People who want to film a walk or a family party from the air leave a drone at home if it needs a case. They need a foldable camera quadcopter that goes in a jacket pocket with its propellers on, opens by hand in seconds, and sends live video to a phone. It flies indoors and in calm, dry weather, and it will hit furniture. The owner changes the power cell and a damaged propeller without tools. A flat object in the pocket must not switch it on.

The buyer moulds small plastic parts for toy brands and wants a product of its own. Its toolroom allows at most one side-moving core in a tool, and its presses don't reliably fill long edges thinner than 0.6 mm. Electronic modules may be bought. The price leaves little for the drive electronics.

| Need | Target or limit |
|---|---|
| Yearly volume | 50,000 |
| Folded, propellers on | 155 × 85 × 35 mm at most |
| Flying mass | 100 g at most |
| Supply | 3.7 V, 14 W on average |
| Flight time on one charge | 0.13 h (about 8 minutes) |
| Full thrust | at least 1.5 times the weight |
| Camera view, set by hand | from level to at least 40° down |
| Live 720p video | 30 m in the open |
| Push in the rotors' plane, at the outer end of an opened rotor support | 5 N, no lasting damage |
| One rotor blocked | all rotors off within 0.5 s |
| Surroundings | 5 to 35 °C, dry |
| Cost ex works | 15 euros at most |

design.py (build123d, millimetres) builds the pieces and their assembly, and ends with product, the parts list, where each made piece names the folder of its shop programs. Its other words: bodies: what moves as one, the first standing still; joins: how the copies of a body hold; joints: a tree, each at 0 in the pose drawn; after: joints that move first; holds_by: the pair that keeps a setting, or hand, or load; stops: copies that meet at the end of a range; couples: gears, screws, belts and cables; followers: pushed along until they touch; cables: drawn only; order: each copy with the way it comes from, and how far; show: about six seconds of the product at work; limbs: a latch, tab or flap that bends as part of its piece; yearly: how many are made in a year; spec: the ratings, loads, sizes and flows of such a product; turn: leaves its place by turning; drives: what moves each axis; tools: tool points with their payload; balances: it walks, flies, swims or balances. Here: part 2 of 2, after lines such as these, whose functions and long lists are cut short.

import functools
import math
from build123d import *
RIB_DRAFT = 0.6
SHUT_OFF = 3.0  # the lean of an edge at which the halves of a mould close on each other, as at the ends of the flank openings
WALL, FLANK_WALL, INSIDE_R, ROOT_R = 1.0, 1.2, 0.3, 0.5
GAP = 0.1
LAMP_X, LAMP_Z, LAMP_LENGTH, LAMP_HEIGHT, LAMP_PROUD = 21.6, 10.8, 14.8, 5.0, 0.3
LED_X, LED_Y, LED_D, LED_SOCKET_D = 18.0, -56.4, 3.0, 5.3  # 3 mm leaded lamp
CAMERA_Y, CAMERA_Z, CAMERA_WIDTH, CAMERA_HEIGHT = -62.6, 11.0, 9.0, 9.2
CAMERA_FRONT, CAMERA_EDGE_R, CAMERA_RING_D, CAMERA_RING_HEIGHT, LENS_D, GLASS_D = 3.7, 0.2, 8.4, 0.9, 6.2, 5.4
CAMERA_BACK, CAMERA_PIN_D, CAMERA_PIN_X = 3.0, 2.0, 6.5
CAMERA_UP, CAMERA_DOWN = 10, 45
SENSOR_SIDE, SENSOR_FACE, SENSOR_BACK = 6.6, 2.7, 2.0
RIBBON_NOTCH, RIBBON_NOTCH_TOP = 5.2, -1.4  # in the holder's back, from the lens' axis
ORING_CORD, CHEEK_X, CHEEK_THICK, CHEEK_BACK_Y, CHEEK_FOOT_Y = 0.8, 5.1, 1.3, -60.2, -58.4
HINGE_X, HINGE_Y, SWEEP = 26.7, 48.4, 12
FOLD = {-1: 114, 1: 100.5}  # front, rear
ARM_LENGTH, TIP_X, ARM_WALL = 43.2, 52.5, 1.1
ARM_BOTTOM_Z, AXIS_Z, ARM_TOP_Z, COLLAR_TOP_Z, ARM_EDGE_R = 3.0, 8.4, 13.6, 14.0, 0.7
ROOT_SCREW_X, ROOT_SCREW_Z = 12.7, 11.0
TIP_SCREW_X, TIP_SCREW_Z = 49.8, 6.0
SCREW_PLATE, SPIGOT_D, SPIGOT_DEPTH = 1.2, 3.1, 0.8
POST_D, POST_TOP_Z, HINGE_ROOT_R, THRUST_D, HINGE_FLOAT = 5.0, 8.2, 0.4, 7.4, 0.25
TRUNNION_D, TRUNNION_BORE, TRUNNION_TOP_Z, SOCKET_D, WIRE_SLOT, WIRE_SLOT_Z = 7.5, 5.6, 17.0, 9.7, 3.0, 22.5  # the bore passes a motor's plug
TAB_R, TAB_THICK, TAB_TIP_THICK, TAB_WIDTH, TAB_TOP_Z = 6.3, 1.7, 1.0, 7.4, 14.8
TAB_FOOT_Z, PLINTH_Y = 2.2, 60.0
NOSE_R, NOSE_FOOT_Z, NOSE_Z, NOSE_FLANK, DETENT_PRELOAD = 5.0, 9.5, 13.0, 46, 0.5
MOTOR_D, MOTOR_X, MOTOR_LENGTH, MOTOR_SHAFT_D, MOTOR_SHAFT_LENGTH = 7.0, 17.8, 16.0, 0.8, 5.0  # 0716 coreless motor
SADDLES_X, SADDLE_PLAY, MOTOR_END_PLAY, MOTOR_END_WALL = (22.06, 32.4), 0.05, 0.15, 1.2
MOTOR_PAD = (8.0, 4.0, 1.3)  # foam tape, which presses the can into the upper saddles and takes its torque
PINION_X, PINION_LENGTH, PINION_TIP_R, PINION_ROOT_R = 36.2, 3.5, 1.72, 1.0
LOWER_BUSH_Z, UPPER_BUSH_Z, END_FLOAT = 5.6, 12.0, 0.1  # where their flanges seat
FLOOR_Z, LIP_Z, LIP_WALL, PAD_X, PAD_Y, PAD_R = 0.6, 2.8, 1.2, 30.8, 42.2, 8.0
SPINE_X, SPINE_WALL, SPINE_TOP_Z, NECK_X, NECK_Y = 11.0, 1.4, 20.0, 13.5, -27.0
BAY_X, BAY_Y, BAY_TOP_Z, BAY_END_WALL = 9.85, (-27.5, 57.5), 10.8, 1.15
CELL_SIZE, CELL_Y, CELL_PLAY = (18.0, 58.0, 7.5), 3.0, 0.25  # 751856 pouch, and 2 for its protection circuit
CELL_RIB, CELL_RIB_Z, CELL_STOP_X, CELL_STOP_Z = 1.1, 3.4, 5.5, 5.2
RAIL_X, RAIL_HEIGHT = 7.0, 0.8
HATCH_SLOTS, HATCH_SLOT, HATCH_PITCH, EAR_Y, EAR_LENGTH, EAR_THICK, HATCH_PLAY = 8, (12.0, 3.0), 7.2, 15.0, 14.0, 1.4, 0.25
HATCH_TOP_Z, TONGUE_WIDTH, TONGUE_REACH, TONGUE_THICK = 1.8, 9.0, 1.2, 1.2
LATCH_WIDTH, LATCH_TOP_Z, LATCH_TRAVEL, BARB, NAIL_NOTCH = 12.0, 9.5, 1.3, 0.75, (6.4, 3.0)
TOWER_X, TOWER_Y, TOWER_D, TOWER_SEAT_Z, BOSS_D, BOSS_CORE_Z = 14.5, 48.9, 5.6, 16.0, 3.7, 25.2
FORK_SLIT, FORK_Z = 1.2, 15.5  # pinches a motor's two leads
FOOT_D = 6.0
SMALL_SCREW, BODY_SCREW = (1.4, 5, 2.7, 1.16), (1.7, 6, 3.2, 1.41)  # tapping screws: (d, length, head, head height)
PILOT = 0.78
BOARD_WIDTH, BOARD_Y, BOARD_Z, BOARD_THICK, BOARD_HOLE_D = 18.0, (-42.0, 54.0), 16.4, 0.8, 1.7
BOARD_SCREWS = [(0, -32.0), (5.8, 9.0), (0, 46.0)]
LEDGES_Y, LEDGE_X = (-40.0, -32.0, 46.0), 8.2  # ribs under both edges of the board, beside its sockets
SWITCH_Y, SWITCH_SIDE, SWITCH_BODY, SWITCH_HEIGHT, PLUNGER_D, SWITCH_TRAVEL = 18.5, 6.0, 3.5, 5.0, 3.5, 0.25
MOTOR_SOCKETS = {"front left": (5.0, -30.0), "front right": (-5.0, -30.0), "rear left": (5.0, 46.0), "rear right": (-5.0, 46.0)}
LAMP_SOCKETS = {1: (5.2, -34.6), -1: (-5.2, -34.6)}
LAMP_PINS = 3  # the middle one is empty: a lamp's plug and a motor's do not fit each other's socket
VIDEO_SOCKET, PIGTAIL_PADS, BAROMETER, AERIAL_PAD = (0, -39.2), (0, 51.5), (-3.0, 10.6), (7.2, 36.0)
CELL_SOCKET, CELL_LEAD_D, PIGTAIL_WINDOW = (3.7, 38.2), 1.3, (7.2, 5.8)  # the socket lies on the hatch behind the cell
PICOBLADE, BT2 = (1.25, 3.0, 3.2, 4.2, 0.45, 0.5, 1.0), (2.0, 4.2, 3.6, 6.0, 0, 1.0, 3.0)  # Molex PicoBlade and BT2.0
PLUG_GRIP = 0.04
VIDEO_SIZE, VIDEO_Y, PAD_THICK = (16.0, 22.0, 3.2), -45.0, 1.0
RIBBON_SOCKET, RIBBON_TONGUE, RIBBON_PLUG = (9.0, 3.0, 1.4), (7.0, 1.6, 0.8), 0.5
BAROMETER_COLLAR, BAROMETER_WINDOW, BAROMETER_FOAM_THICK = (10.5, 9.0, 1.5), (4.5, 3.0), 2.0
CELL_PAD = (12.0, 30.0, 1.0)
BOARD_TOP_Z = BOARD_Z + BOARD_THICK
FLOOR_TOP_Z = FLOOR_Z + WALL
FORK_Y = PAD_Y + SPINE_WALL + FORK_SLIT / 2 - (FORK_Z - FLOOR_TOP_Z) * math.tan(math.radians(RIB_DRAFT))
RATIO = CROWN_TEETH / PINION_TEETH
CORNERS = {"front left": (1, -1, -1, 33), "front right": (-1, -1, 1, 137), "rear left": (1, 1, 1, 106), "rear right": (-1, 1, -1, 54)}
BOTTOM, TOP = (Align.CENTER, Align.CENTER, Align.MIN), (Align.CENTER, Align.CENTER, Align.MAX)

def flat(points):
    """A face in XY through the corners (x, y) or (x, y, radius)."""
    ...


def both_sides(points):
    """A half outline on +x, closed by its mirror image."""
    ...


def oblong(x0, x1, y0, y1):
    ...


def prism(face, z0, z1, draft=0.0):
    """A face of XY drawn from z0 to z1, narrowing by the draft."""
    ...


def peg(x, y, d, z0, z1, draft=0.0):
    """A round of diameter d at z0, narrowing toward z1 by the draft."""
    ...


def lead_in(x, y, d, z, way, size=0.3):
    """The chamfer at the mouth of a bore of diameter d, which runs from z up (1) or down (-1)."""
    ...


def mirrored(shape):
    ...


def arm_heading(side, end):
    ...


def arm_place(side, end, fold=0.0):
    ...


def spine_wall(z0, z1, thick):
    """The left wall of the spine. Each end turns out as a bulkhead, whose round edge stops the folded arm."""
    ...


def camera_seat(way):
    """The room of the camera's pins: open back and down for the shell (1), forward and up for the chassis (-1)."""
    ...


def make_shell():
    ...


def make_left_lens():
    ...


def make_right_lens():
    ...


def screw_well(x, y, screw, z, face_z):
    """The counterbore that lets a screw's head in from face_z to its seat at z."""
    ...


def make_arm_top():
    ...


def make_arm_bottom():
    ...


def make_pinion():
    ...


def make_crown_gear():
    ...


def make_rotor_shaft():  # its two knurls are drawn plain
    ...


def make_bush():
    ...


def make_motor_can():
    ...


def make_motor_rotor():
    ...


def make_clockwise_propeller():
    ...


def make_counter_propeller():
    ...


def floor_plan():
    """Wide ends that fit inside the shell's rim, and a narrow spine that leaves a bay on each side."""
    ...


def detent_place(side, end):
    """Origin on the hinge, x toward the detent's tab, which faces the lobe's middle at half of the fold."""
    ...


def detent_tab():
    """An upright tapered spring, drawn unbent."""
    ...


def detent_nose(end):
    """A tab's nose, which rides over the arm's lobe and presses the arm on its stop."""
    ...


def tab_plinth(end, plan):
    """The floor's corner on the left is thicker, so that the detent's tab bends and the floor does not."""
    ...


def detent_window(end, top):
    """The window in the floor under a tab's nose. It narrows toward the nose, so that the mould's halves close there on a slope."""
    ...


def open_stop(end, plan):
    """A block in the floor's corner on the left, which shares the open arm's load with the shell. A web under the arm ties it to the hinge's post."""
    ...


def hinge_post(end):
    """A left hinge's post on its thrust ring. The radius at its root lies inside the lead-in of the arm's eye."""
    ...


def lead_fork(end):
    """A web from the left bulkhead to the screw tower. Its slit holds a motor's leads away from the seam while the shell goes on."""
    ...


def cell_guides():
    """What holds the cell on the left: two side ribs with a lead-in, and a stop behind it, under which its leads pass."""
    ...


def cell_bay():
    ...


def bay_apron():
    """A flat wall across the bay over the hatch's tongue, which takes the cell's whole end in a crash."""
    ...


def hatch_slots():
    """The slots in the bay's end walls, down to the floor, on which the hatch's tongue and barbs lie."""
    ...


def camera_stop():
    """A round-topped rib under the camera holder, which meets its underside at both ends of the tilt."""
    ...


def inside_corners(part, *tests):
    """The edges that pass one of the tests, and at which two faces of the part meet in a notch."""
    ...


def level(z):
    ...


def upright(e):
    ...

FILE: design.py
@functools.cache
def make_chassis():
    deck, seat, plan = BAY_TOP_Z + WALL, TOWER_SEAT_Z + SCREW_PLATE, floor_plan()
    hinges = [(side, end) for side, end, *_ in CORNERS.values()]
    with BuildPart() as chassis:
        add(prism(plan, FLOOR_Z, LIP_Z))
        chamfer(chassis.faces().sort_by(Axis.Z)[0].edges(), 0.3)
        add(prism(Face(plan.outer_wire().offset_2d(-LIP_WALL, kind=Kind.INTERSECTION)), FLOOR_TOP_Z, LIP_Z), mode=Mode.SUBTRACT)
        # what stands on the floor: spine, the block for the cell's bay, screw towers with the leads' forks, the camera's cheeks and stop
        add(prism(oblong(0.05 - SPINE_X, SPINE_X - 0.05, BAY_Y[0] - BAY_END_WALL, BAY_Y[1] + BAY_END_WALL), FLOOR_TOP_Z, deck, RIB_DRAFT))
        towers = [peg(TOWER_X, end * TOWER_Y, TOWER_D + 0.2, seat + SPIGOT_DEPTH, FLOOR_TOP_Z, -RIB_DRAFT) for end in FOLD]
        tie = prism(oblong(BAY_X + 0.5, TOWER_X, TOWER_Y - 1.8, TOWER_Y + 1.8), FLOOR_TOP_Z, deck, RIB_DRAFT)  # from a rear tower to the bay
        cheek = prism(oblong(CHEEK_X - 0.05, CHEEK_X + CHEEK_THICK, CAMERA_Y - 0.95, CHEEK_FOOT_Y), FLOOR_TOP_Z, CAMERA_Z + 0.9, RIB_DRAFT) - camera_seat(-1)
        left = [spine_wall(FLOOR_TOP_Z, SPINE_TOP_Z, SPINE_WALL), *towers, tie, *map(lead_fork, FOLD), cheek]
        add([*left, *map(mirrored, left), camera_stop()])
        # posts and ledges for the flight board, and a post that backs the switch
        foot_z = lambda y: deck - GAP if y > BAY_Y[0] else FLOOR_TOP_Z
        add(peg(0, SWITCH_Y, 2.2, BOARD_Z - GAP, deck - GAP, -RIB_DRAFT))
        add([peg(x, y, 2.3 * SMALL_SCREW[0], BOARD_Z, foot_z(y), -RIB_DRAFT) for x, y in BOARD_SCREWS])
        ledges = [prism(oblong(LEDGE_X, SPINE_X - SPINE_WALL / 2, y - 0.65, y + 0.65), foot_z(y), BOARD_Z, RIB_DRAFT) for y in LEDGES_Y]
        add([*ledges, *map(mirrored, ledges)])
        # all of these run into floor, deck and each other with a radius
        fillet(inside_corners(chassis, upright, level(FLOOR_TOP_Z), level(deck)), ROOT_R)
        # the cell's bay, open from below, with its ribs, the hatch's seats and the pigtail's window
        add(cell_bay() - bay_apron(), mode=Mode.SUBTRACT)
        fillet(inside_corners(chassis, upright, level(BAY_TOP_Z)), ROOT_R)
        add([*cell_guides(), *map(mirrored, cell_guides())])
        add(prism(oblong(-NECK_X, NECK_X, EAR_Y - EAR_LENGTH / 2 - 0.2, EAR_Y + EAR_LENGTH / 2 + 0.2), FLOOR_Z, FLOOR_Z + EAR_THICK + HATCH_PLAY), mode=Mode.SUBTRACT)
        window = oblong(-PIGTAIL_WINDOW[0] / 2, PIGTAIL_WINDOW[0] / 2, PIGTAIL_PADS[1] - PIGTAIL_WINDOW[1] / 2, BAY_Y[1] - 1)
        add([*hatch_slots(), prism(window, BAY_TOP_Z - GAP, deck)], mode=Mode.SUBTRACT)
        add(prism(oblong(-NAIL_NOTCH[0] / 2, NAIL_NOTCH[0] / 2, BAY_Y[1] - 1, BAY_Y[1] + NAIL_NOTCH[1]), FLOOR_Z, FLOOR_TOP_Z), mode=Mode.SUBTRACT)
        # at each corner: the plinth with the detent's tab, then the hinge's post and stop
        left = [feature for end in FOLD for feature in (tab_plinth(end, plan), detent_place(1, end) * detent_tab())]
        add([*left, *map(mirrored, left)])
        off_the_lip = lambda p: abs(p.X) < HINGE_X and PAD_Y + LIP_WALL < abs(p.Y) < PLINTH_Y - 3
        fillet([e for e in inside_corners(chassis, level(TAB_FOOT_Z)) if off_the_lip(e.center()) and e.length > 2 * TAB_THICK], HINGE_ROOT_R)
        left = [feature for end in FOLD for feature in (hinge_post(end), open_stop(end, plan))]
        add([*left, *map(mirrored, left)])
        # the detents' windows and noses, the feet's recesses, and the holes of posts and towers
        add([detent_place(side, end) * detent_window(end, TAB_FOOT_Z + ROOT_R) for side, end in hinges], mode=Mode.SUBTRACT)
        add([detent_place(side, end) * detent_nose(end) for side, end in hinges])
        holes = [peg(x, y, round(PILOT * SMALL_SCREW[0], 1), BOARD_Z, BOARD_TOP_Z - SMALL_SCREW[1] - 0.6) for x, y in BOARD_SCREWS]
        for side, end in hinges:
            x, y, tower = side * HINGE_X, end * HINGE_Y, (side * TOWER_X, end * TOWER_Y)
            holes += [peg(x, y, FOOT_D + 0.2, FLOOR_Z, 1), peg(x, y, POST_D - 2 * WALL, 1, POST_TOP_Z - WALL, RIB_DRAFT), screw_well(*tower, BODY_SCREW, TOWER_SEAT_Z, FLOOR_Z),
                      peg(*tower, BODY_SCREW[0] + 0.2, TOWER_SEAT_Z, seat), peg(*tower, BOSS_D + 2 * GAP, seat, seat + SPIGOT_DEPTH), lead_in(*tower, BOSS_D + 2 * GAP, seat + SPIGOT_DEPTH, -1)]
        add(holes, mode=Mode.SUBTRACT)
    return chassis.part


def hatch_feature(y, outline, x0, x1):
    """An outline of (distance behind y, height[, radius]), drawn across the hatch from x0 to x1."""
    with BuildPart() as feature:
        with BuildSketch(Plane.YZ.offset(x0)):
            add(flat([(y + behind, *rest) for behind, *rest in outline]))
        extrude(amount=x1 - x0)
    return feature.part


def hatch_latch():
    """A hairpin spring. A fingernail pushes its outer leg forward; the cell's weight only turns the barbs further over the floor."""
    outer, inner = -HATCH_PLAY, -HATCH_PLAY - WALL - LATCH_TRAVEL
    bend, half = LATCH_TOP_Z - WALL, LATCH_WIDTH / 2
    hairpin = [(outer, FLOOR_Z), (outer, FLOOR_TOP_Z), (outer - 0.15, LATCH_TOP_Z, 1.4), (inner - 0.85, LATCH_TOP_Z, 1.4), (inner - WALL, HATCH_TOP_Z, 0.4), (inner - 2 * WALL, HATCH_TOP_Z),
               (inner - 2 * WALL, FLOOR_Z), (inner, FLOOR_Z), (inner + 0.15, bend, 0.45), (outer - WALL - 0.15, bend, 0.45), (outer - WALL, FLOOR_Z)]
    barb = [(outer - 0.5, FLOOR_TOP_Z), (BARB, FLOOR_TOP_Z), (BARB, FLOOR_TOP_Z + 0.5), (outer - 0.5, FLOOR_TOP_Z + 3.2)]
    plan = oblong(-half, half, BAY_Y[1] - 6, BAY_Y[1] + 1)
    with BuildPart() as latch:
        add([prism(plan, FLOOR_Z, HATCH_TOP_Z), prism(plan, HATCH_TOP_Z, LATCH_TOP_Z + 1, SHUT_OFF)])
        add(hatch_feature(BAY_Y[1], hairpin, -half - 1, half + 1), mode=Mode.INTERSECT)
        left = hatch_feature(BAY_Y[1], barb, NAIL_NOTCH[0] / 2, half - 3 * GAP)
        add([left, mirrored(left)])
    return latch.part


def make_hatch():
    """Its tongue hooks over the floor in front, and it swings shut on the latch; two ears keep it from being pushed in, and two rails hold the cell off its slots."""
    half, (front, back) = BAY_X - 0.2, BAY_Y
    tongue = [(-TONGUE_REACH, FLOOR_TOP_Z), (1.3, FLOOR_TOP_Z), (1.3, FLOOR_TOP_Z + TONGUE_THICK, 0.3), (-TONGUE_REACH, FLOOR_TOP_Z + TONGUE_THICK, 0.3)]
    with BuildPart() as hatch:
        with BuildSketch(Plane.XY.offset(FLOOR_Z)):
            with Locations((0, (front + back) / 2)):
                RectangleRounded(2 * half, back - front - 2 * HATCH_PLAY, 0.5)
            with Locations((0, CELL_Y)):
                with GridLocations(0, HATCH_PITCH, 1, HATCH_SLOTS):
                    SlotOverall(*HATCH_SLOT, mode=Mode.SUBTRACT)
            with Locations((0, back)):
                Rectangle(LATCH_WIDTH + 2 * WALL, 2 * (HATCH_PLAY + WALL + LATCH_TRAVEL), mode=Mode.SUBTRACT)
        extrude(amount=HATCH_TOP_Z - FLOOR_Z)
        rail = prism(oblong(RAIL_X, RAIL_X + CELL_RIB, front + 1, back - 1), HATCH_TOP_Z, HATCH_TOP_Z + RAIL_HEIGHT)
        ear = prism(oblong(half - 0.5, SPINE_X + GAP, EAR_Y - EAR_LENGTH / 2, EAR_Y + EAR_LENGTH / 2), FLOOR_Z, FLOOR_Z + EAR_THICK)
        add([rail, mirrored(rail), ear, mirrored(ear), hatch_feature(front, tongue, -TONGUE_WIDTH / 2, TONGUE_WIDTH / 2), hatch_latch()])
    return hatch.part


# ---------------------------------------------------------------- camera: z looks forward, y is up

def camera_half(depth, pocket):
    """Half of the holder, from the pins' plane to depth, with half of each pin."""
    with BuildPart() as half:
        with BuildSketch(Plane.YZ):
            Circle(CAMERA_PIN_D / 2)
        extrude(amount=CAMERA_PIN_X, both=True)
        chamfer(half.edges().filter_by(GeomType.CIRCLE), 0.2)
        split(bisect_by=Plane.XY, keep=Keep.TOP if depth > 0 else Keep.BOTTOM)
        add(prism(flat(both_sides([(CAMERA_WIDTH / 2, way * CAMERA_HEIGHT / 2, 0.5) for way in (-1, 1)])), 0, depth, RIB_DRAFT))
        side = SENSOR_SIDE / 2 + GAP
        add(prism(oblong(-side, side, -side, side), 0, pocket, RIB_DRAFT), mode=Mode.SUBTRACT)
    return half.part


def make_camera_front():
    top = CAMERA_FRONT + CAMERA_RING_HEIGHT
    with BuildPart() as front:
        add(camera_half(CAMERA_FRONT, SENSOR_FACE))
        fillet(front.faces().sort_by(Axis.Z)[-1].edges(), CAMERA_EDGE_R)
        add(peg(0, 0, CAMERA_RING_D, CAMERA_FRONT, top, 5))
        fillet(front.faces().sort_by(Axis.Z)[-1].edges(), 0.3)
        add([peg(0, 0, CAMERA_RING_D - 1.4, top, CAMERA_FRONT, 12), peg(0, 0, LENS_D + GAP, SENSOR_FACE, top)], mode=Mode.SUBTRACT)
    return front.part


def make_camera_back():
    with BuildPart() as back:
        add(camera_half(-CAMERA_BACK, -SENSOR_BACK))
        split(bisect_by=Plane((0, CAMERA_HEIGHT / 2 - 0.7, -CAMERA_BACK), z_dir=(0, -1, 1)))  # the bevel that passes the window's head
        # the ribbon's notch is open below and to the seam, so that the ribbon is laid in with its plug on
        add(prism(oblong(-RIBBON_NOTCH / 2, RIBBON_NOTCH / 2, -CAMERA_HEIGHT, RIBBON_NOTCH_TOP), 0, -CAMERA_BACK), mode=Mode.SUBTRACT)
    return back.part


def make_camera_module():
    with BuildPart() as module:
        add(prism(oblong(*(way * SENSOR_SIDE / 2 for way in (-1, 1, -1, 1))), -SENSOR_BACK, SENSOR_FACE))
        add(peg(0, 0, LENS_D, SENSOR_FACE, CAMERA_FRONT + CAMERA_RING_HEIGHT))
        add(peg(0, 0, GLASS_D, CAMERA_FRONT - 0.3, CAMERA_FRONT + CAMERA_RING_HEIGHT), mode=Mode.SUBTRACT)
        fillet(module.faces().sort_by(Axis.Z)[-1].edges(), 0.15)
    return module.part


def make_camera_glass():
    r, z = GLASS_D / 2, CAMERA_FRONT - 0.3
    with BuildPart() as glass:
        with BuildSketch(Plane.XZ):
            with BuildLine():
                Polyline((0, z + 1), (0, z), (r, z), (r, z + 0.5))
                TangentArc((0, z + 1), (r, z + 0.5), tangent=(1, 0))
            make_face()
        revolve(axis=Axis.Z)
    return glass.part


# ---------------------------------------------------------------- electrics

def pin_row(kind, pins):
    return [(k - (pins - 1) / 2) * kind[0] for k in range(pins)]


# socket: (kind, pins, where its pins or its pigtail are soldered)
SOCKETS = {**{f"{name} motor": (PICOBLADE, 2, at) for name, at in MOTOR_SOCKETS.items()}, "left lamp": (PICOBLADE, LAMP_PINS, LAMP_SOCKETS[1]), "right lamp": (PICOBLADE, LAMP_PINS, LAMP_SOCKETS[-1]),
           "video": (PICOBLADE, 4, VIDEO_SOCKET), "cell": (BT2, 2, PIGTAIL_PADS)}


def make_flight_board():
    with BuildPart() as board:
        with BuildSketch():
            with Locations((0, sum(BOARD_Y) / 2)):
                RectangleRounded(BOARD_WIDTH, BOARD_Y[1] - BOARD_Y[0], 1.5)
            with Locations(*BOARD_SCREWS):
                Circle(BOARD_HOLE_D / 2, mode=Mode.SUBTRACT)
            for kind, pins, (x, y) in SOCKETS.values():
                with Locations(*((x + along, y) for along in pin_row(kind, pins))):
                    Circle(kind[5] / 2, mode=Mode.SUBTRACT)
        extrude(amount=BOARD_THICK)
    return board.part


def plug_body(kind, pins, grip=0.0):
    """What of a plug sits in its socket; the rib on one side is its key."""
    pitch, beyond, depth, height, offset, *_ = kind
    x, y = ((pins - 1) * pitch + beyond + grip) / 2 - 0.45, (depth + grip) / 2 - 0.5
    return prism(flat([(-x, offset - y), (x, offset - y), (x, offset + y), (0.5, offset + y), (0.5, offset + y + 0.5), (-0.5, offset + y + 0.5), (-0.5, offset + y), (-x, offset + y)]), 1.2, height)


def socket_block(kind, pins, z0, z1):
    pitch, beyond, depth, _, offset, *_ = kind
    x = ((pins - 1) * pitch + beyond) / 2
    return prism(oblong(-x, x, offset - depth / 2, offset + depth / 2), z0, z1)


def make_socket(kind, pins):  # its contacts are left out
    with BuildPart() as socket:
        add(socket_block(kind, pins, 0, kind[3]))
        add(plug_body(kind, pins), mode=Mode.SUBTRACT)
        if kind == PICOBLADE:
            add([peg(x, 0, kind[5] - 0.1, 0, -2) for x in pin_row(kind, pins)])
    return socket.part


def make_plug(kind, pins):
    with BuildPart() as plug:
        add([plug_body(kind, pins, PLUG_GRIP), socket_block(kind, pins, kind[3], kind[3] + kind[6])])
    return plug.part


def make_switch_body():
    with BuildPart() as body:
        Box(SWITCH_SIDE, SWITCH_SIDE, SWITCH_BODY, align=BOTTOM)
        add([peg(0, 0, PLUNGER_D + GAP, 1, SWITCH_BODY), peg(0, 0, PLUNGER_D + 0.9, 1, SWITCH_BODY - 0.5)], mode=Mode.SUBTRACT)
    return body.part


def make_switch_plunger():
    with BuildPart() as plunger:
        add([peg(0, 0, PLUNGER_D, SWITCH_BODY - 0.5, SWITCH_HEIGHT), peg(0, 0, PLUNGER_D + 0.8, 1 + SWITCH_TRAVEL, SWITCH_BODY - 0.5)])
    return plunger.part


def make_cell():
    with BuildPart() as cell:
        Box(*CELL_SIZE, align=BOTTOM)
        fillet(cell.edges().filter_by(Axis.Y), 1)
    return cell.part


def make_video_module():
    width, length, height = VIDEO_SIZE
    with BuildPart() as module:
        Box(width, length, BOARD_THICK, align=BOTTOM)
        add(prism(oblong(-width / 2 + 1, width / 2 - 1, -3, length / 2 - 1), BOARD_THICK, height))  # screening can
        with Locations((0, (RIBBON_SOCKET[1] - length) / 2, BOARD_THICK + RIBBON_SOCKET[2])):
            Box(*RIBBON_SOCKET, align=TOP)
            Box(*RIBBON_TONGUE, align=TOP, mode=Mode.SUBTRACT)
    return module.part


def make_ribbon_plug():
    width, depth, height = RIBBON_TONGUE
    with BuildPart() as plug:
        Box(*RIBBON_SOCKET[:2], RIBBON_PLUG, align=BOTTOM)
        Box(width + PLUG_GRIP, depth + PLUG_GRIP, height, align=TOP)
    return plug.part


def foam_pad(width, length, thick, window=None):
    with BuildPart() as pad:
        with BuildSketch():
            RectangleRounded(width, length, 1)
            if window:
                RectangleRounded(*window, 0.5, mode=Mode.SUBTRACT)
        extrude(amount=thick)
    return pad.part


def make_barometer_collar():
    """Double-sided foam tape. The barometer and its capacitor stand free in its window, 0.5 under its top."""
    return foam_pad(*BAROMETER_COLLAR, BAROMETER_WINDOW)


def make_barometer_foam():
    """Open cells with no adhesive of their own, through which the collar's window breathes."""
    return foam_pad(*BAROMETER_COLLAR[:2], BAROMETER_FOAM_THICK)


def make_cell_pad():
    return foam_pad(*CELL_PAD)


def make_motor_pad():
    return foam_pad(*MOTOR_PAD)


def make_video_pad():
    return foam_pad(VIDEO_SIZE[0] - 2, VIDEO_SIZE[1] - 2, PAD_THICK)


def make_lamp():
    with BuildPart() as lamp:
        add([peg(0, 0, LED_D + 0.8, 0, 1), peg(0, 0, LED_D, 1, 5.2)])
        fillet(lamp.faces().sort_by(Axis.Z)[-1].edges(), LED_D / 2 - 0.05)
        add([prism(oblong(x - 0.25, x + 0.25, -0.25, 0.25), 0, -4) for x in (-1.25, 1.25)])
    return lamp.part


def make_screw(d, length, head, height):
    with BuildPart() as screw:
        with BuildSketch(Plane.XZ):
            add(flat([(0, -length), (0.1 * d, -length), (d / 2, 0.8 * d - length), (d / 2, 0), (head / 2, 0), (head / 2, height, 0.45 * height), (0, height)]))
        revolve(axis=Axis.Z)
        with BuildSketch(Plane.XY.offset(height)):
            Rectangle(0.55 * head, 0.13 * head)
            Rectangle(0.13 * head, 0.55 * head)
        extrude(amount=-0.6 * height, mode=Mode.SUBTRACT)
    return screw.part


def make_o_ring():
    with BuildPart() as ring:
        Torus((CAMERA_PIN_D + ORING_CORD) / 2, ORING_CORD / 2)
    return ring.part


def make_foot():
    with BuildPart() as foot:
        Cone(FOOT_D / 2 - 0.5, FOOT_D / 2, 1, align=(Align.CENTER, Align.CENTER, Align.MAX))
    return foot.part


# ---------------------------------------------------------------- where the copies stand

ARMS = {name: arm_place(side, end) for name, (side, end, *_) in CORNERS.items()}
ROTORS = {name: place * Pos(ARM_LENGTH, 0, 0) for name, place in ARMS.items()}
ALONG_ARM = lambda x: Location(Plane((x, 0, AXIS_Z), x_dir=(0, 0, 1), z_dir=(1, 0, 0)))
CAMERA = Location(Plane((0, CAMERA_Y, CAMERA_Z), x_dir=(1, 0, 0), z_dir=(0, -1, 0)))
LAMPS = {side: Location(Plane((side * LED_X, LED_Y, LAMP_Z), x_dir=(0, 0, 1), z_dir=(0, -1, 0))) for side in (1, -1)}
OVER = Rot(180, 0, 0)
SOCKET_PLACES = {name: Pos(*CELL_SOCKET, HATCH_TOP_Z + BT2[2] / 2) * Rot(-90, 0, 0) if name == "cell" else Pos(*at, BOARD_TOP_Z) for name, (_, _, at) in SOCKETS.items()}
RIBBON_PLACE = Pos(0, VIDEO_Y + (RIBBON_SOCKET[1] - VIDEO_SIZE[1]) / 2, FLOOR_TOP_Z + PAD_THICK + BOARD_THICK + RIBBON_SOCKET[2])
LEAD_PLACES = [SOCKET_PLACES[f"{name} motor"] for name in MOTOR_SOCKETS]
LAMP_PLACES = [SOCKET_PLACES["left lamp"], SOCKET_PLACES["right lamp"]]


def propeller_places(turning):
    return [Location(ROTORS[name].position, (0, 0, angle)) for name, (_, _, way, angle) in CORNERS.items() if way == turning]


if __name__ == "__main__":
    arm_top, arm_bottom, bush, can, rotor, pinion = make_arm_top(), make_arm_bottom(), make_bush(), make_motor_can(), make_motor_rotor(), make_pinion()
    crown_gear, shaft, clockwise, counter = make_crown_gear(), make_rotor_shaft(), make_clockwise_propeller(), make_counter_propeller()
    small_screw, body_screw, lamp, o_ring, foot = make_screw(*SMALL_SCREW), make_screw(*BODY_SCREW), make_lamp(), make_o_ring(), make_foot()
    lead_socket, lead_plug, motor_pad = make_socket(PICOBLADE, 2), make_plug(PICOBLADE, 2), make_motor_pad()
    lamp_socket, lamp_plug = make_socket(PICOBLADE, LAMP_PINS), make_plug(PICOBLADE, LAMP_PINS)
    assembly = Compound(children=[
        Location() * make_chassis(),  # Chassis-1
        Location() * make_shell(),  # Shell-1
        Location() * make_hatch(),  # Hatch-1
        Location() * make_left_lens(),  # Left lens-1
        Location() * make_right_lens(),  # Right lens-1
        *[place * lamp for place in LAMPS.values()],  # Lamp
        CAMERA * make_camera_front(),  # Camera front-1
        CAMERA * make_camera_back(),  # Camera back-1
        CAMERA * make_camera_module(),  # Camera module-1
        CAMERA * make_camera_glass(),  # Camera glass-1
        *[CAMERA * Location((side * (CAMERA_WIDTH / 2 + CHEEK_X) / 2, 0, 0), (0, 90, 0)) * o_ring for side in (1, -1)],  # O-ring
        *[place * arm_bottom for place in ARMS.values()],  # Arm bottom
        *[place * arm_top for place in ARMS.values()],  # Arm top
        *[place * Pos(sum(SADDLES_X) / 2, 0, ARM_BOTTOM_Z + WALL) * motor_pad for place in ARMS.values()],  # Motor pad
        *[place * ALONG_ARM(MOTOR_X) * can for place in ARMS.values()],  # Motor can
        *[place * ALONG_ARM(MOTOR_X) * rotor for place in ARMS.values()],  # Motor rotor
        *[place * ALONG_ARM(PINION_X) * pinion for place in ARMS.values()],  # Pinion
        *[place * crown_gear for place in ROTORS.values()],  # Crown gear
        *[place * shaft for place in ROTORS.values()],  # Rotor shaft
        *[place * seat * bush for place in ROTORS.values() for seat in (Pos(0, 0, LOWER_BUSH_Z), Pos(0, 0, UPPER_BUSH_Z) * OVER)],  # Bush
        *[place * clockwise for place in propeller_places(-1)],  # Clockwise propeller
        *[place * counter for place in propeller_places(1)],  # Counter propeller
        *[place * seat * small_screw for place in ARMS.values() for seat in (Pos(ROOT_SCREW_X, 0, ROOT_SCREW_Z), Pos(TIP_SCREW_X, 0, TIP_SCREW_Z) * OVER)],  # Small screw
        *[Pos(x, y, BOARD_TOP_Z) * small_screw for x, y in BOARD_SCREWS],  # Small screw
        *[Pos(side * TOWER_X, end * TOWER_Y, TOWER_SEAT_Z) * OVER * body_screw for side, end, *_ in CORNERS.values()],  # Body screw
        *[Pos(side * HINGE_X, end * HINGE_Y, 1) * foot for side, end, *_ in CORNERS.values()],  # Foot
        Pos(0, 0, BOARD_Z) * make_flight_board(),  # Flight board-1
        Pos(0, SWITCH_Y, BOARD_TOP_Z) * make_switch_body(),  # Switch body-1
        Pos(0, SWITCH_Y, BOARD_TOP_Z) * make_switch_plunger(),  # Switch plunger-1
        *[place * lead_socket for place in LEAD_PLACES],  # Lead socket
        *[place * lead_plug for place in LEAD_PLACES],  # Lead plug
        *[place * lamp_socket for place in LAMP_PLACES],  # Lamp socket
        *[place * lamp_plug for place in LAMP_PLACES],  # Lamp plug
        SOCKET_PLACES["video"] * make_socket(PICOBLADE, 4),  # Video socket-1
        SOCKET_PLACES["video"] * make_plug(PICOBLADE, 4),  # Video plug-1
        SOCKET_PLACES["cell"] * make_socket(BT2, 2),  # Cell socket-1
        SOCKET_PLACES["cell"] * make_plug(BT2, 2),  # Cell plug-1
        Pos(*BAROMETER, BOARD_TOP_Z) * make_barometer_collar(),  # Barometer collar-1
        Pos(*BAROMETER, BOARD_TOP_Z + BAROMETER_COLLAR[2]) * make_barometer_foam(),  # Barometer foam-1
        Pos(0, VIDEO_Y, FLOOR_TOP_Z) * make_video_pad(),  # Video pad-1
        Pos(0, VIDEO_Y, FLOOR_TOP_Z + PAD_THICK) * make_video_module(),  # Video module-1
        RIBBON_PLACE * make_ribbon_plug(),  # Ribbon plug-1
        Pos(0, CELL_Y, BAY_TOP_Z - CELL_PAD[2]) * make_cell_pad(),  # Cell pad-1
        Pos(0, CELL_Y, HATCH_TOP_Z + RAIL_HEIGHT) * make_cell(),  # Cell-1
    ])


# ---------------------------------------------------------------- product

UP, DOWN = [0, 0, 1], [0, 0, -1]
NUMBER = {name: k + 1 for k, name in enumerate(CORNERS)}
PROPELLER = {"front left": "Clockwise propeller-1", "rear right": "Clockwise propeller-2", "front right": "Counter propeller-1", "rear left": "Counter propeller-2"}
STOWED_ASKEW = 11  # the blades' angle to the arm at which front and rear nest
MOTOR_TORQUE, MOTOR_PEAK, MOTOR_RPM, GEAR_EFFICIENCY = 0.0006, 0.00083, 48000, 0.9  # N m for good and at full throttle, and its speed there
LOOP_Y, LOOP_Z = (-55.0, -45.0), (7.5, 13.0, 19.0)  # the slack of the nose's leads lies in the open, ahead of the board
DETENT_RANGE = 5.2


def point(place, *at):
    return [round(v, 2) for v in (place * Pos(*at)).position]


def heading(place, *way):
    return [round(v, 4) for v in ((place * Pos(*way)).position - place.position).normalized()]


def stowed(name):
    """The turn of a rotor that lays its blades along the arm."""
    side, end, _, angle = CORNERS[name]
    return (arm_heading(side, end) + side * end * STOWED_ASKEW - angle + 90) % 180 - 90


def detent(name):
    side, end, *_ = CORNERS[name]
    place = detent_place(side, end)
    corners = [point(place, x, y, 0) for x, y in ((NOSE_R - GAP, 0), *((x, way * (TAB_WIDTH / 2 + 0.01)) for x in (TAB_R, TAB_R + TAB_THICK) for way in (1, -1)))]
    box = [[pick(p[0] for p in corners), pick(p[1] for p in corners), z] for pick, z in ((min, ARM_BOTTOM_Z + GAP), (max, TAB_TOP_Z + GAP))]
    return {"name": f"{name} detent", "of": "Chassis-1", "box": box, "at": point(place, TAB_R + TAB_THICK / 2, 0, ARM_BOTTOM_Z), "axis": heading(place, 0, 1, 0), "range": [0, DETENT_RANGE]}


def arm_steps(name):
    n, out = NUMBER[name], heading(ARMS[name], 1, 0, 0)
    return {"group": f"{name} arm", "steps": [
        {"put": [f"Arm bottom-{n}"]},
        {"put": [f"Bush-{2 * n - 1}", f"Motor pad-{n}"], "from": UP, "travel": 8},
        {"group": f"{name} motor", "steps": [{"put": [f"Motor can-{n}", f"Motor rotor-{n}"]}, {"put": [f"Pinion-{n}"], "from": out, "travel": 6}]},
        {"put": [f"@{name} motor"], "from": UP, "travel": 12},
        {"group": f"{name} shaft", "steps": [{"put": [f"Rotor shaft-{n}"]}, {"put": [f"Crown gear-{n}"], "from": UP, "travel": 16}]},
        {"put": [f"@{name} shaft"], "from": UP, "travel": 12},
        {"group": f"{name} top", "steps": [{"put": [f"Arm top-{n}"]}, {"put": [f"Bush-{2 * n}"], "from": DOWN, "travel": 8}]},
        {"put": [f"@{name} top"], "from": UP, "travel": 15},
        {"put": [f"Small screw-{2 * n - 1}"], "from": UP, "travel": 12},
        {"put": [f"Small screw-{2 * n}"], "from": DOWN, "travel": 12}]}


def copies(piece, count, first=1):
    return [f"{piece}-{k}" for k in range(first, first + count)]


def cable(d, colour, *through):
    return {"d": d, "finish": f"{colour} plastic", "through": [list(p) for p in through]}


def pin_top(socket, pin):
    kind, pins, _ = SOCKETS[socket]
    return point(SOCKET_PLACES[socket], pin_row(kind, pins)[pin], kind[4], kind[3] + kind[6])


def motor_lead(name, pin):
    """From the motor's back past the root screw, up through the trunnion on the hinge's axis, and through the fork behind the bulkhead to the board."""
    side, end, way, _ = CORNERS[name]
    arm, body, apart, plug = ARMS[name], f"{name} arm", 2 * pin - 1, pin_top(f"{name} motor", pin)
    inward, across, beside = heading(arm, -1, 0, 0), [-side, 0, 0], 0.3 * apart * side
    to_fork = (Vector(side * TOWER_X, end * FORK_Y) - arm.position).normalized()
    crest = arm.position + to_fork * 3.5
    if end < 0:
        loop = [("frame", [plug[0], plug[1] - ahead, plug[2] + 2.6], [0, 1, 0]) for ahead in (10, 2.6)]
    else:
        loop = [("frame", [plug[0] + side * 2.6, plug[1] + beside, plug[2] + 2.6], across)]
    return cable(0.7, (("red", "blue"), ("white", "black"))[way > 0][pin],
                 (body, point(arm, MOTOR_X, 2.2 * apart, AXIS_Z - 0.4), inward),
                 (body, point(arm, ROOT_SCREW_X - 2, 2.2 * apart, AXIS_Z - 0.4), inward),
                 (body, point(arm, 3.5, 0.4 * apart, AXIS_Z + 0.6), inward),
                 (body, point(arm, 0, 0.4 * apart, AXIS_Z + 4), UP),
                 ("frame", point(arm, 0, 0.4 * apart, TRUNNION_TOP_Z - 0.5), UP),
                 ("frame", [crest.X, crest.Y + beside, TRUNNION_TOP_Z + 2.5], list(to_fork)),
                 ("frame", [side * TOWER_X, end * FORK_Y + beside, FORK_Z + 1], across),
                 ("frame", [side * (TOWER_X - 4), end * (FORK_Y + 0.6) + beside, FORK_Z + 5], UP),
                 *loop, ("frame", plug, DOWN))


def lamp_lead(side, pin):
    """With a loop in the nose, which lets the shell be tipped open."""
    plug, z = pin_top("left lamp" if side > 0 else "right lamp", pin * (LAMP_PINS - 1)), LAMP_Z + 1.25 * (2 * pin - 1)
    lane, (front, back), (low, middle, high) = side * (7.4 + 0.7 * pin), LOOP_Y, LOOP_Z
    return cable(0.5, ("red", "black")[pin],
                 ("frame", [side * (LED_X - 0.25), LED_Y + 3, z], [-side, 0, 0]),
                 ("frame", [side * (TOWER_X - 2), LED_Y + 3, z - 0.5], [-side, 0, -0.2]),
                 ("frame", [lane, back - 3, low], [0, 1, 0]),
                 ("frame", [lane, back, (low + middle) / 2], UP),
                 ("frame", [lane, back - 3, middle], [0, -1, 0]),
                 ("frame", [lane, front, (middle + high) / 2], UP),
                 ("frame", [lane, front + 3, high], [0, 1, 0]),
                 ("frame", [lane, BOARD_Y[0], high + 1], [0, 1, 0.5]),
                 ("frame", [plug[0], plug[1] - 2, plug[2] + 1.8], [0, 1, 0]),
                 ("frame", plug, DOWN))


def video_lead(pin):
    plug, x = pin_top("video", pin), (-4.3, -3.4, 3.4, 4.3)[pin]
    return cable(0.5, ("red", "black", "yellow", "white")[pin],
                 ("frame", [x, VIDEO_Y - 5, FLOOR_TOP_Z + PAD_THICK + BOARD_THICK], UP),
                 ("frame", [x, VIDEO_Y - 5, LOOP_Z[1] + 1], UP),
                 ("frame", [plug[0], plug[1] - 2.5, plug[2] + 2.5], [0, 1, 0]),
                 ("frame", plug, DOWN))


def camera_ribbon():  # 5 wide, and drawn by its thickness alone
    """Its loop takes up the camera's tilt, and lets the shell be tipped open."""
    (front, back), (low, middle, high), plug = LOOP_Y, LOOP_Z, point(RIBBON_PLACE, 0, 0, RIBBON_PLUG)
    return cable(0.15, "orange",
                 ("camera", point(CAMERA, 0, -2, -SENSOR_BACK), [0, 1, 0]),
                 ("camera", point(CAMERA, 0, -2, -CAMERA_BACK - 0.5), [0, 1, 0]),
                 ("frame", [0, front, middle], UP),
                 ("frame", [0, front + 4, high], [0, 1, 0]),
                 ("frame", [0, back - 2, middle], DOWN),
                 ("frame", [0, plug[1] + 2.5, low], [0, -1, 0]),
                 ("frame", plug, DOWN))

def cell_lead(pin):
    """The cell's own lead, 30 long, which turns back into the plug."""
    plug, radius = pin_top("cell", pin), 3 * CELL_LEAD_D + pin * (BT2[0] + CELL_LEAD_D) / 2
    x, y, z = plug
    return cable(CELL_LEAD_D, ("red", "black")[pin],
                 ("frame", [x - 2 * radius, CELL_Y + CELL_SIZE[1] / 2, z], [0, 1, 0]),
                 ("frame", [x - 2 * radius, y, z], [0, 1, 0]),
                 ("frame", [x - radius, y + radius, z], [1, 0, 0]),
                 ("frame", plug, [0, -1, 0]))


def pigtail(pin):
    """From the board through the deck's window, and folded over into the socket. It is 32 long, so that the socket hangs 15 under the belly to be unplugged."""
    along, bend = pin_row(BT2, 2)[pin], 3 * CELL_LEAD_D
    socket = Vector(point(SOCKET_PLACES["cell"], along, 0, 0))
    fold = Vector(socket.X - 6, socket.Y, BAY_TOP_Z - CELL_LEAD_D)
    apex = (socket + fold) / 2 - Vector(0, (socket - fold).length / 2, 0)
    return cable(CELL_LEAD_D, ("red", "black")[pin],
                 ("frame", [PIGTAIL_PADS[0] + along, PIGTAIL_PADS[1], BOARD_Z], DOWN),
                 ("frame", [PIGTAIL_PADS[0] + along, PIGTAIL_PADS[1], fold.Z + bend], DOWN),
                 ("frame", [PIGTAIL_PADS[0] + along, PIGTAIL_PADS[1] - bend, fold.Z], [0, -1, 0]),
                 ("frame", list(fold), [0, -1, 0]),
                 ("frame", list(apex), list((socket - fold).normalized())),
                 ("frame", list(socket), [0, 1, 0]))


def moulded(folder, material="ABS", finish="black plastic"):
    return {"folder": folder, "material": material, "finish": finish}


def unit(name, finish, material, grams):
    return {"bought": name, "finish": finish, "material": material, "grams": grams}


MOTOR = "coreless brushed motor 0716, 3.7 V 6 W, 17500 rpm/V, with leads"
CAMERA_UNIT = "camera module 720p 1.3 MP, 3.3 V 0.2 W, with ribbon"
SWITCH = "tactile switch 6 x 6 x 5 SMD, 12 V 50 mA, 1.6 N"
FOLDING = lambda end, share: {f"{name} fold": share * FOLD[end] for name, corner in CORNERS.items() if corner[1] == end}

product = {
    "name": "Folding pocket camera quadcopter",
    "yearly": 50000,
    "balances": True,
    "pieces": {
        "Chassis": moulded("chassis"),
        "Shell": moulded("shell"),
        "Hatch": moulded("hatch"),
        "Left lens": moulded("left_lens", "PC", "#e4f0ff plastic"),
        "Right lens": moulded("right_lens", "PC", "#e4f0ff plastic"),
        "Camera front": moulded("camera_front"),
        "Camera back": moulded("camera_back"),
        "Arm top": moulded("arm_top"),
        "Arm bottom": moulded("arm_bottom"),
        "Pinion": moulded("pinion", "PA6", "white plastic"),
        "Crown gear": moulded("crown_gear", "acetal (POM)", "white plastic"),
        "Clockwise propeller": moulded("clockwise_propeller", "PP", "white plastic"),
        "Counter propeller": moulded("counter_propeller", "PP", "white plastic"),
        "Rotor shaft": {"folder": "rotor_shaft", "material": "stainless steel 304", "finish": "stainless steel"},
        "Flight board": {"folder": "flight_board", "material": "FR4", "finish": "blue plastic"},
        "Barometer collar": {"folder": "barometer_collar", "material": "foam", "finish": "black foam"},
        "Barometer foam": {"folder": "barometer_foam", "material": "foam", "finish": "black foam"},
        "Cell pad": {"folder": "cell_pad", "material": "foam", "finish": "black foam"},
        "Motor pad": {"folder": "motor_pad", "material": "foam", "finish": "black foam"},
        "Video pad": {"folder": "video_pad", "material": "foam", "finish": "black foam"},
        "Motor can": unit(MOTOR, "nickel", "steel", 2.7),
        "Motor rotor": unit(MOTOR, "steel", "steel", 0.08),
        "Bush": unit("sintered bronze flanged bush 1.5 x 2.6 x 2, oiled", "bronze", "sintered bronze", 0.06),
        "Camera module": unit(CAMERA_UNIT, "black plastic", "PC", 0.4),
        "Camera glass": unit(CAMERA_UNIT, "#5a3f86 plastic", "glass", 0.03),
        "Video module": unit("Wi-Fi video module 2.4 GHz, 3.7 V 1 W, with aerial", "tin", "FR4", 2.2),
        "Cell": unit("lithium-polymer cell 751856, 3.7 V 500 mAh 25C, with protection circuit and two 30 mm leads", "aluminium", "lithium-polymer", 13),
        "Lamp": {"bought": "LED 3", "finish": "clear"},
        "Switch body": unit(SWITCH, "black plastic", "PA6", 0.15),
        "Switch plunger": unit(SWITCH, "black plastic", "PA6", 0.05),
        "Lead socket": unit("Molex PicoBlade socket 53047-0210, 2 pins 1.25 mm, 2 A", "white plastic", "PA6", 0.05),
        "Lead plug": unit("Molex PicoBlade plug 51021-0200, 2 pins 1.25 mm, 2 A", "white plastic", "PA6", 0.04),
        "Lamp socket": unit("Molex PicoBlade socket 53047-0310, 3 pins 1.25 mm, 1 A", "white plastic", "PA6", 0.07),
        "Lamp plug": unit("Molex PicoBlade plug 51021-0300, 3 pins 1.25 mm, 1 A", "white plastic", "PA6", 0.05),
        "Video socket": unit("Molex PicoBlade socket 53047-0410, 4 pins 1.25 mm, 1 A", "white plastic", "PA6", 0.08),
        "Video plug": unit("Molex PicoBlade plug 51021-0400, 4 pins 1.25 mm, 1 A", "white plastic", "PA6", 0.07),
        "Cell socket": unit("BT2.0 battery socket on a 32 mm pigtail, 2 solid pins 1.0 mm, 9 A", "white plastic", "PA6", 0.15),
        "Cell plug": unit("BT2.0 battery plug, 2 pins, 9 A", "white plastic", "PA6", 0.12),
        "Ribbon plug": unit("board-to-board ribbon plug, 24 pins 0.4 mm, 0.3 A", "black plastic", "PA6", 0.03),
        "O-ring": {"bought": f"ORING 2x{ORING_CORD}"},
        "Foot": {"bought": "FOOT 6x1"},
        "Small screw": {"bought": "TAPPING 1.4x5", "finish": "blackened steel"},
        "Body screw": {"bought": "TAPPING 1.7x6", "finish": "blackened steel"},
    },
    "bodies": {
        "frame": [],
        "camera": ["Camera front-1", "Camera back-1", "Camera module-1", "Camera glass-1", "O-ring-1", "O-ring-2"],
        "button": ["Switch plunger-1"],
        **{f"{name} arm": [f"Arm bottom-{n}", f"Arm top-{n}", f"Motor can-{n}", f"Motor pad-{n}", *copies("Bush", 2, 2 * n - 1), *copies("Small screw", 2, 2 * n - 1)] for name, n in NUMBER.items()},
        **{f"{name} rotor": [f"Rotor shaft-{n}", f"Crown gear-{n}", PROPELLER[name]] for name, n in NUMBER.items()},
        **{f"{name} motor": [f"Motor rotor-{n}", f"Pinion-{n}"] for name, n in NUMBER.items()},
    },
    "joins": [
        ["Hatch-1", "Chassis-1", "snap"],
        ["Left lens-1", "Shell-1", "glue"], ["Right lens-1", "Shell-1", "glue"], ["Lamp-1", "Left lens-1", "glue"], ["Lamp-2", "Right lens-1", "glue"],
        ["Camera back-1", "Camera front-1", "glue"],
        ["Barometer collar-1", "Flight board-1", "glue"], ["Barometer foam-1", "Barometer collar-1", "glue"],
        ["Cell pad-1", "Chassis-1", "glue"], ["Video pad-1", "Chassis-1", "glue"], ["Video module-1", "Video pad-1", "glue"],
        *([foot, "Chassis-1", "glue"] for foot in copies("Foot", 4)),
        *([part, "Flight board-1", "solder"] for part in ("Switch body-1", "Video socket-1", *copies("Lead socket", 4), *copies("Lamp socket", 2))),
        ["Video plug-1", "Video socket-1", "press"], ["Cell plug-1", "Cell socket-1", "press"], ["Ribbon plug-1", "Video module-1", "press"],
        *([plug, socket, "press"] for kind, count in (("Lead", 4), ("Lamp", 2)) for plug, socket in zip(copies(f"{kind} plug", count), copies(f"{kind} socket", count))),
        *(join for name, n in NUMBER.items() for join in (
            [f"Bush-{2 * n - 1}", f"Arm bottom-{n}", "press"], [f"Bush-{2 * n}", f"Arm top-{n}", "press"],
            [f"Motor pad-{n}", f"Arm bottom-{n}", "glue"], [f"Motor can-{n}", f"Motor pad-{n}", "glue"],
            [f"Pinion-{n}", f"Motor rotor-{n}", "press"], [f"Crown gear-{n}", f"Rotor shaft-{n}", "press"], [PROPELLER[name], f"Rotor shaft-{n}", "press"])),
    ],
    "joints": [
        *({"name": f"{name} fold", "type": "hinge", "on": "frame", "moves": f"{name} arm", "at": point(ARMS[name], 0, 0, AXIS_Z), "axis": [0, 0, -side * end], "range": [0, FOLD[end]],
           "after": {f"{name} rotor": stowed(name)}, "holds_by": ["Chassis-1", f"Arm top-{NUMBER[name]}"]} for name, (side, end, *_) in CORNERS.items()),
        *({"name": f"{name} rotor", "type": "hinge", "on": f"{name} arm", "moves": f"{name} rotor", "at": point(ROTORS[name], 0, 0, AXIS_Z), "axis": UP} for name in CORNERS),
        *({"name": f"{name} motor", "type": "hinge", "on": f"{name} arm", "moves": f"{name} motor", "at": point(ARMS[name], MOTOR_X + MOTOR_LENGTH, 0, AXIS_Z), "axis": heading(ARMS[name], 1, 0, 0)} for name in CORNERS),
        {"name": "camera tilt", "type": "hinge", "on": "frame", "moves": "camera", "at": [0, CAMERA_Y, CAMERA_Z], "axis": [1, 0, 0], "range": [-CAMERA_UP, CAMERA_DOWN], "holds_by": ["O-ring-1", "Shell-1"]},
        {"name": "power button", "type": "slide", "on": "frame", "moves": "button", "at": [0, SWITCH_Y, BOARD_TOP_Z + SWITCH_BODY], "axis": DOWN, "range": [0, SWITCH_TRAVEL], "holds_by": ["Switch plunger-1", "Switch body-1"]},
    ],
    "stops": [
        *({"joint": f"{name} fold", "at": 0, "between": [f"Arm top-{n}", "Shell-1"]} for name, n in NUMBER.items()),
        *({"joint": f"{name} fold", "at": FOLD[CORNERS[name][1]], "between": [f"Arm top-{n}", "Chassis-1"]} for name, n in NUMBER.items()),
        {"joint": "camera tilt", "at": -CAMERA_UP, "between": ["Camera back-1", "Chassis-1"]},
        {"joint": "camera tilt", "at": CAMERA_DOWN, "between": ["Camera front-1", "Chassis-1"]},
        {"joint": "power button", "at": 0, "between": ["Switch plunger-1", "Switch body-1"]},
        {"joint": "power button", "at": SWITCH_TRAVEL, "between": ["Switch plunger-1", "Switch body-1"]},
    ],
    "limbs": [detent(name) for name in CORNERS],
    "followers": [{"joint": f"{name} detent", "between": [f"{name} detent", f"Arm top-{n}"], "toward": -1} for name, n in NUMBER.items()],
    "couples": [{"follows": f"{name} motor", "drive": f"{name} rotor", "ratio": RATIO, "between": [f"Pinion-{n}", f"Crown gear-{n}"]} for name, n in NUMBER.items()],
    "drives": [{"joint": f"{name} rotor", "by": [f"Motor can-{n}", f"Motor rotor-{n}"], "rated": round(MOTOR_TORQUE * RATIO * GEAR_EFFICIENCY, 5), "peak": round(MOTOR_PEAK * RATIO * GEAR_EFFICIENCY, 5),
                "speed": round(6 * MOTOR_RPM / RATIO, -3), "brake": False} for name, n in NUMBER.items()],
    "tools": [{"on": "Camera module-1", "at": point(CAMERA, 0, 0, CAMERA_FRONT), "payload_kg": 0}],
    # Rails:
    #         The cell's own protection circuit is its fuse; it is taken out to be charged.
    #   VSW   VBAT behind Q5, 0.35 A: video module (J8) and camera (its ribbon), both lamps (J6, J7, switched by Q7), regulator U5
    # Plugs: two pins for a motor, three for a lamp, four for the video module.
    #   +3V0  from U5, 40 mA: controller U1, inertial sensor U2, barometer U3 and receiver U4, all on the board
    # Motors: front left J2 and Q1, front right J3 and Q2, rear left J4 and Q3, rear right J5 and Q4; two leads each, through the arm's trunnion.
    #   A motor runs on 1.7 A at most, but blocked its 0.6 ohm would draw 6.2 A. U1 reads a shunt under each transistor (R21 to R24) in every pulse,
    #   holds that motor to the 2 A of its plug and track, and cuts all four when one stays at that limit for 0.2 s.
    # No brakes or encoders: the loop closes through U2. The button's switch SW1 starts Q5 and Q6 holds it; on a second press U1 lets VSW drop, and the gates' pull-downs cut all four motors.
    "cables": [
        *(motor_lead(name, pin) for name in CORNERS for pin in (0, 1)),
        *(lamp_lead(side, pin) for side in LAMPS for pin in (0, 1)),
        *(video_lead(pin) for pin in range(4)),
        *(lead(pin) for lead in (cell_lead, pigtail) for pin in (0, 1)),
        camera_ribbon(),
        cable(0.6, "grey", ("frame", [*AERIAL_PAD, BOARD_TOP_Z], UP), ("frame", [AERIAL_PAD[0], AERIAL_PAD[1] - 4, BOARD_TOP_Z + 6], [0, -1, 0]), ("frame", [AERIAL_PAD[0], AERIAL_PAD[1] - 27, BOARD_TOP_Z + 6], [0, -1, 0])),
    ],
    # A motor's plug passes through the trunnion, and its leads are pressed into their fork. Lamps and ribbon are plugged with the shell tipped open ahead of the nose.
    # The pigtail is soldered to the board, and its socket drops through the deck's window; it is mated with the cell's plug outside the bay, and the pair is laid in.
    # Leads are laid with the pieces that they hang on, and have no steps of their own
    "order": [
        {"put": ["Chassis-1"]},
        {"put": ["Cell pad-1"], "from": DOWN, "travel": 12},
        {"put": ["Video pad-1"], "from": UP, "travel": 22},
        {"put": ["Video module-1"], "from": UP, "travel": 22},
        {"group": "flight board", "steps": [
            {"put": ["Flight board-1"]},
            {"put": ["Switch body-1", "Switch plunger-1"], "from": UP, "travel": 6},
            {"put": [*copies("Lead socket", 4), *copies("Lamp socket", 2), "Video socket-1"], "from": UP, "travel": 8},
            {"put": ["Barometer collar-1"], "from": UP, "travel": 8},
            {"put": ["Barometer foam-1"], "from": UP, "travel": 8}]},
        {"put": ["@flight board"], "from": UP, "travel": 15},
        {"put": copies("Small screw", 3, 9), "from": UP, "travel": 12},
        *(step for name in CORNERS for step in (arm_steps(name), {"put": [f"@{name} arm"], "from": UP, "travel": 22})),
        {"put": [*copies("Lead plug", 4), "Video plug-1"], "from": UP, "travel": 8},
        {"group": "shell", "steps": [
            {"put": ["Shell-1"]},
            {"put": ["Left lens-1", "Right lens-1"], "path": [[0, 3, 0], [0, 0, -16]]},
            {"put": copies("Lamp", 2), "path": [[0, 5, 0], [0, 0, -14]]},
            {"group": "camera", "steps": [
                {"put": ["Camera front-1"]},
                {"put": ["Camera module-1", "Camera glass-1"], "from": [0, 1, 0], "travel": 8},
                {"put": ["Camera back-1"], "from": [0, 1, 0], "travel": 6},
                {"put": ["O-ring-1"], "from": [1, 0, 0], "travel": 4},
                {"put": ["O-ring-2"], "from": [-1, 0, 0], "travel": 4}]},
            {"put": ["@camera"], "path": [[0, 8, 0], [0, 0, -16]]}]},
        {"put": [*copies("Lamp plug", 2), "Ribbon plug-1"], "from": UP, "travel": 8},
        {"put": ["@shell"], "from": UP, "travel": 30},
        {"put": copies("Body screw", 4), "from": DOWN, "travel": 25},
        {"put": copies("Foot", 4), "from": DOWN, "travel": 5},
        {"put": list(PROPELLER.values()), "from": UP, "travel": 12},
        {"group": "cell connector", "steps": [{"put": ["Cell socket-1"]}, {"put": ["Cell plug-1"], "from": [0, 1, 0], "travel": 6}]},
        {"put": ["Cell-1"], "from": DOWN, "travel": 12},
        {"put": ["@cell connector"], "from": DOWN, "travel": 8},
        {"put": ["Hatch-1"], "turn": {"at": [0, BAY_Y[0], FLOOR_TOP_Z], "axis": [1, 0, 0], "angle": -12}, "path": [[0, 1.5, -0.3], [0, 0, -10]]},
    ],
    "show": [
        {"move": {f"{name} rotor": stowed(name) for name in CORNERS}, "seconds": 0.4},
        {"move": FOLDING(-1, 1), "seconds": 0.6},
        {"move": FOLDING(1, 1), "seconds": 0.6},
        {"move": FOLDING(1, 0), "seconds": 0.6},
        {"move": FOLDING(-1, 0), "seconds": 0.6},
        {"move": {"power button": SWITCH_TRAVEL}, "seconds": 0.2},
        {"move": {"power button": 0}, "light": True, "seconds": 0.2},
        {"move": {"camera tilt": 30}, "seconds": 0.5},
        {"move": {f"{name} rotor": way * 2160 for name, (_, _, way, _) in CORNERS.items()}, "seconds": 2.8, "steady": True},
    ],
    "spec": {"grams": 77, "volts": 3.7, "watts": 14, "run_hours": 0.13},
}
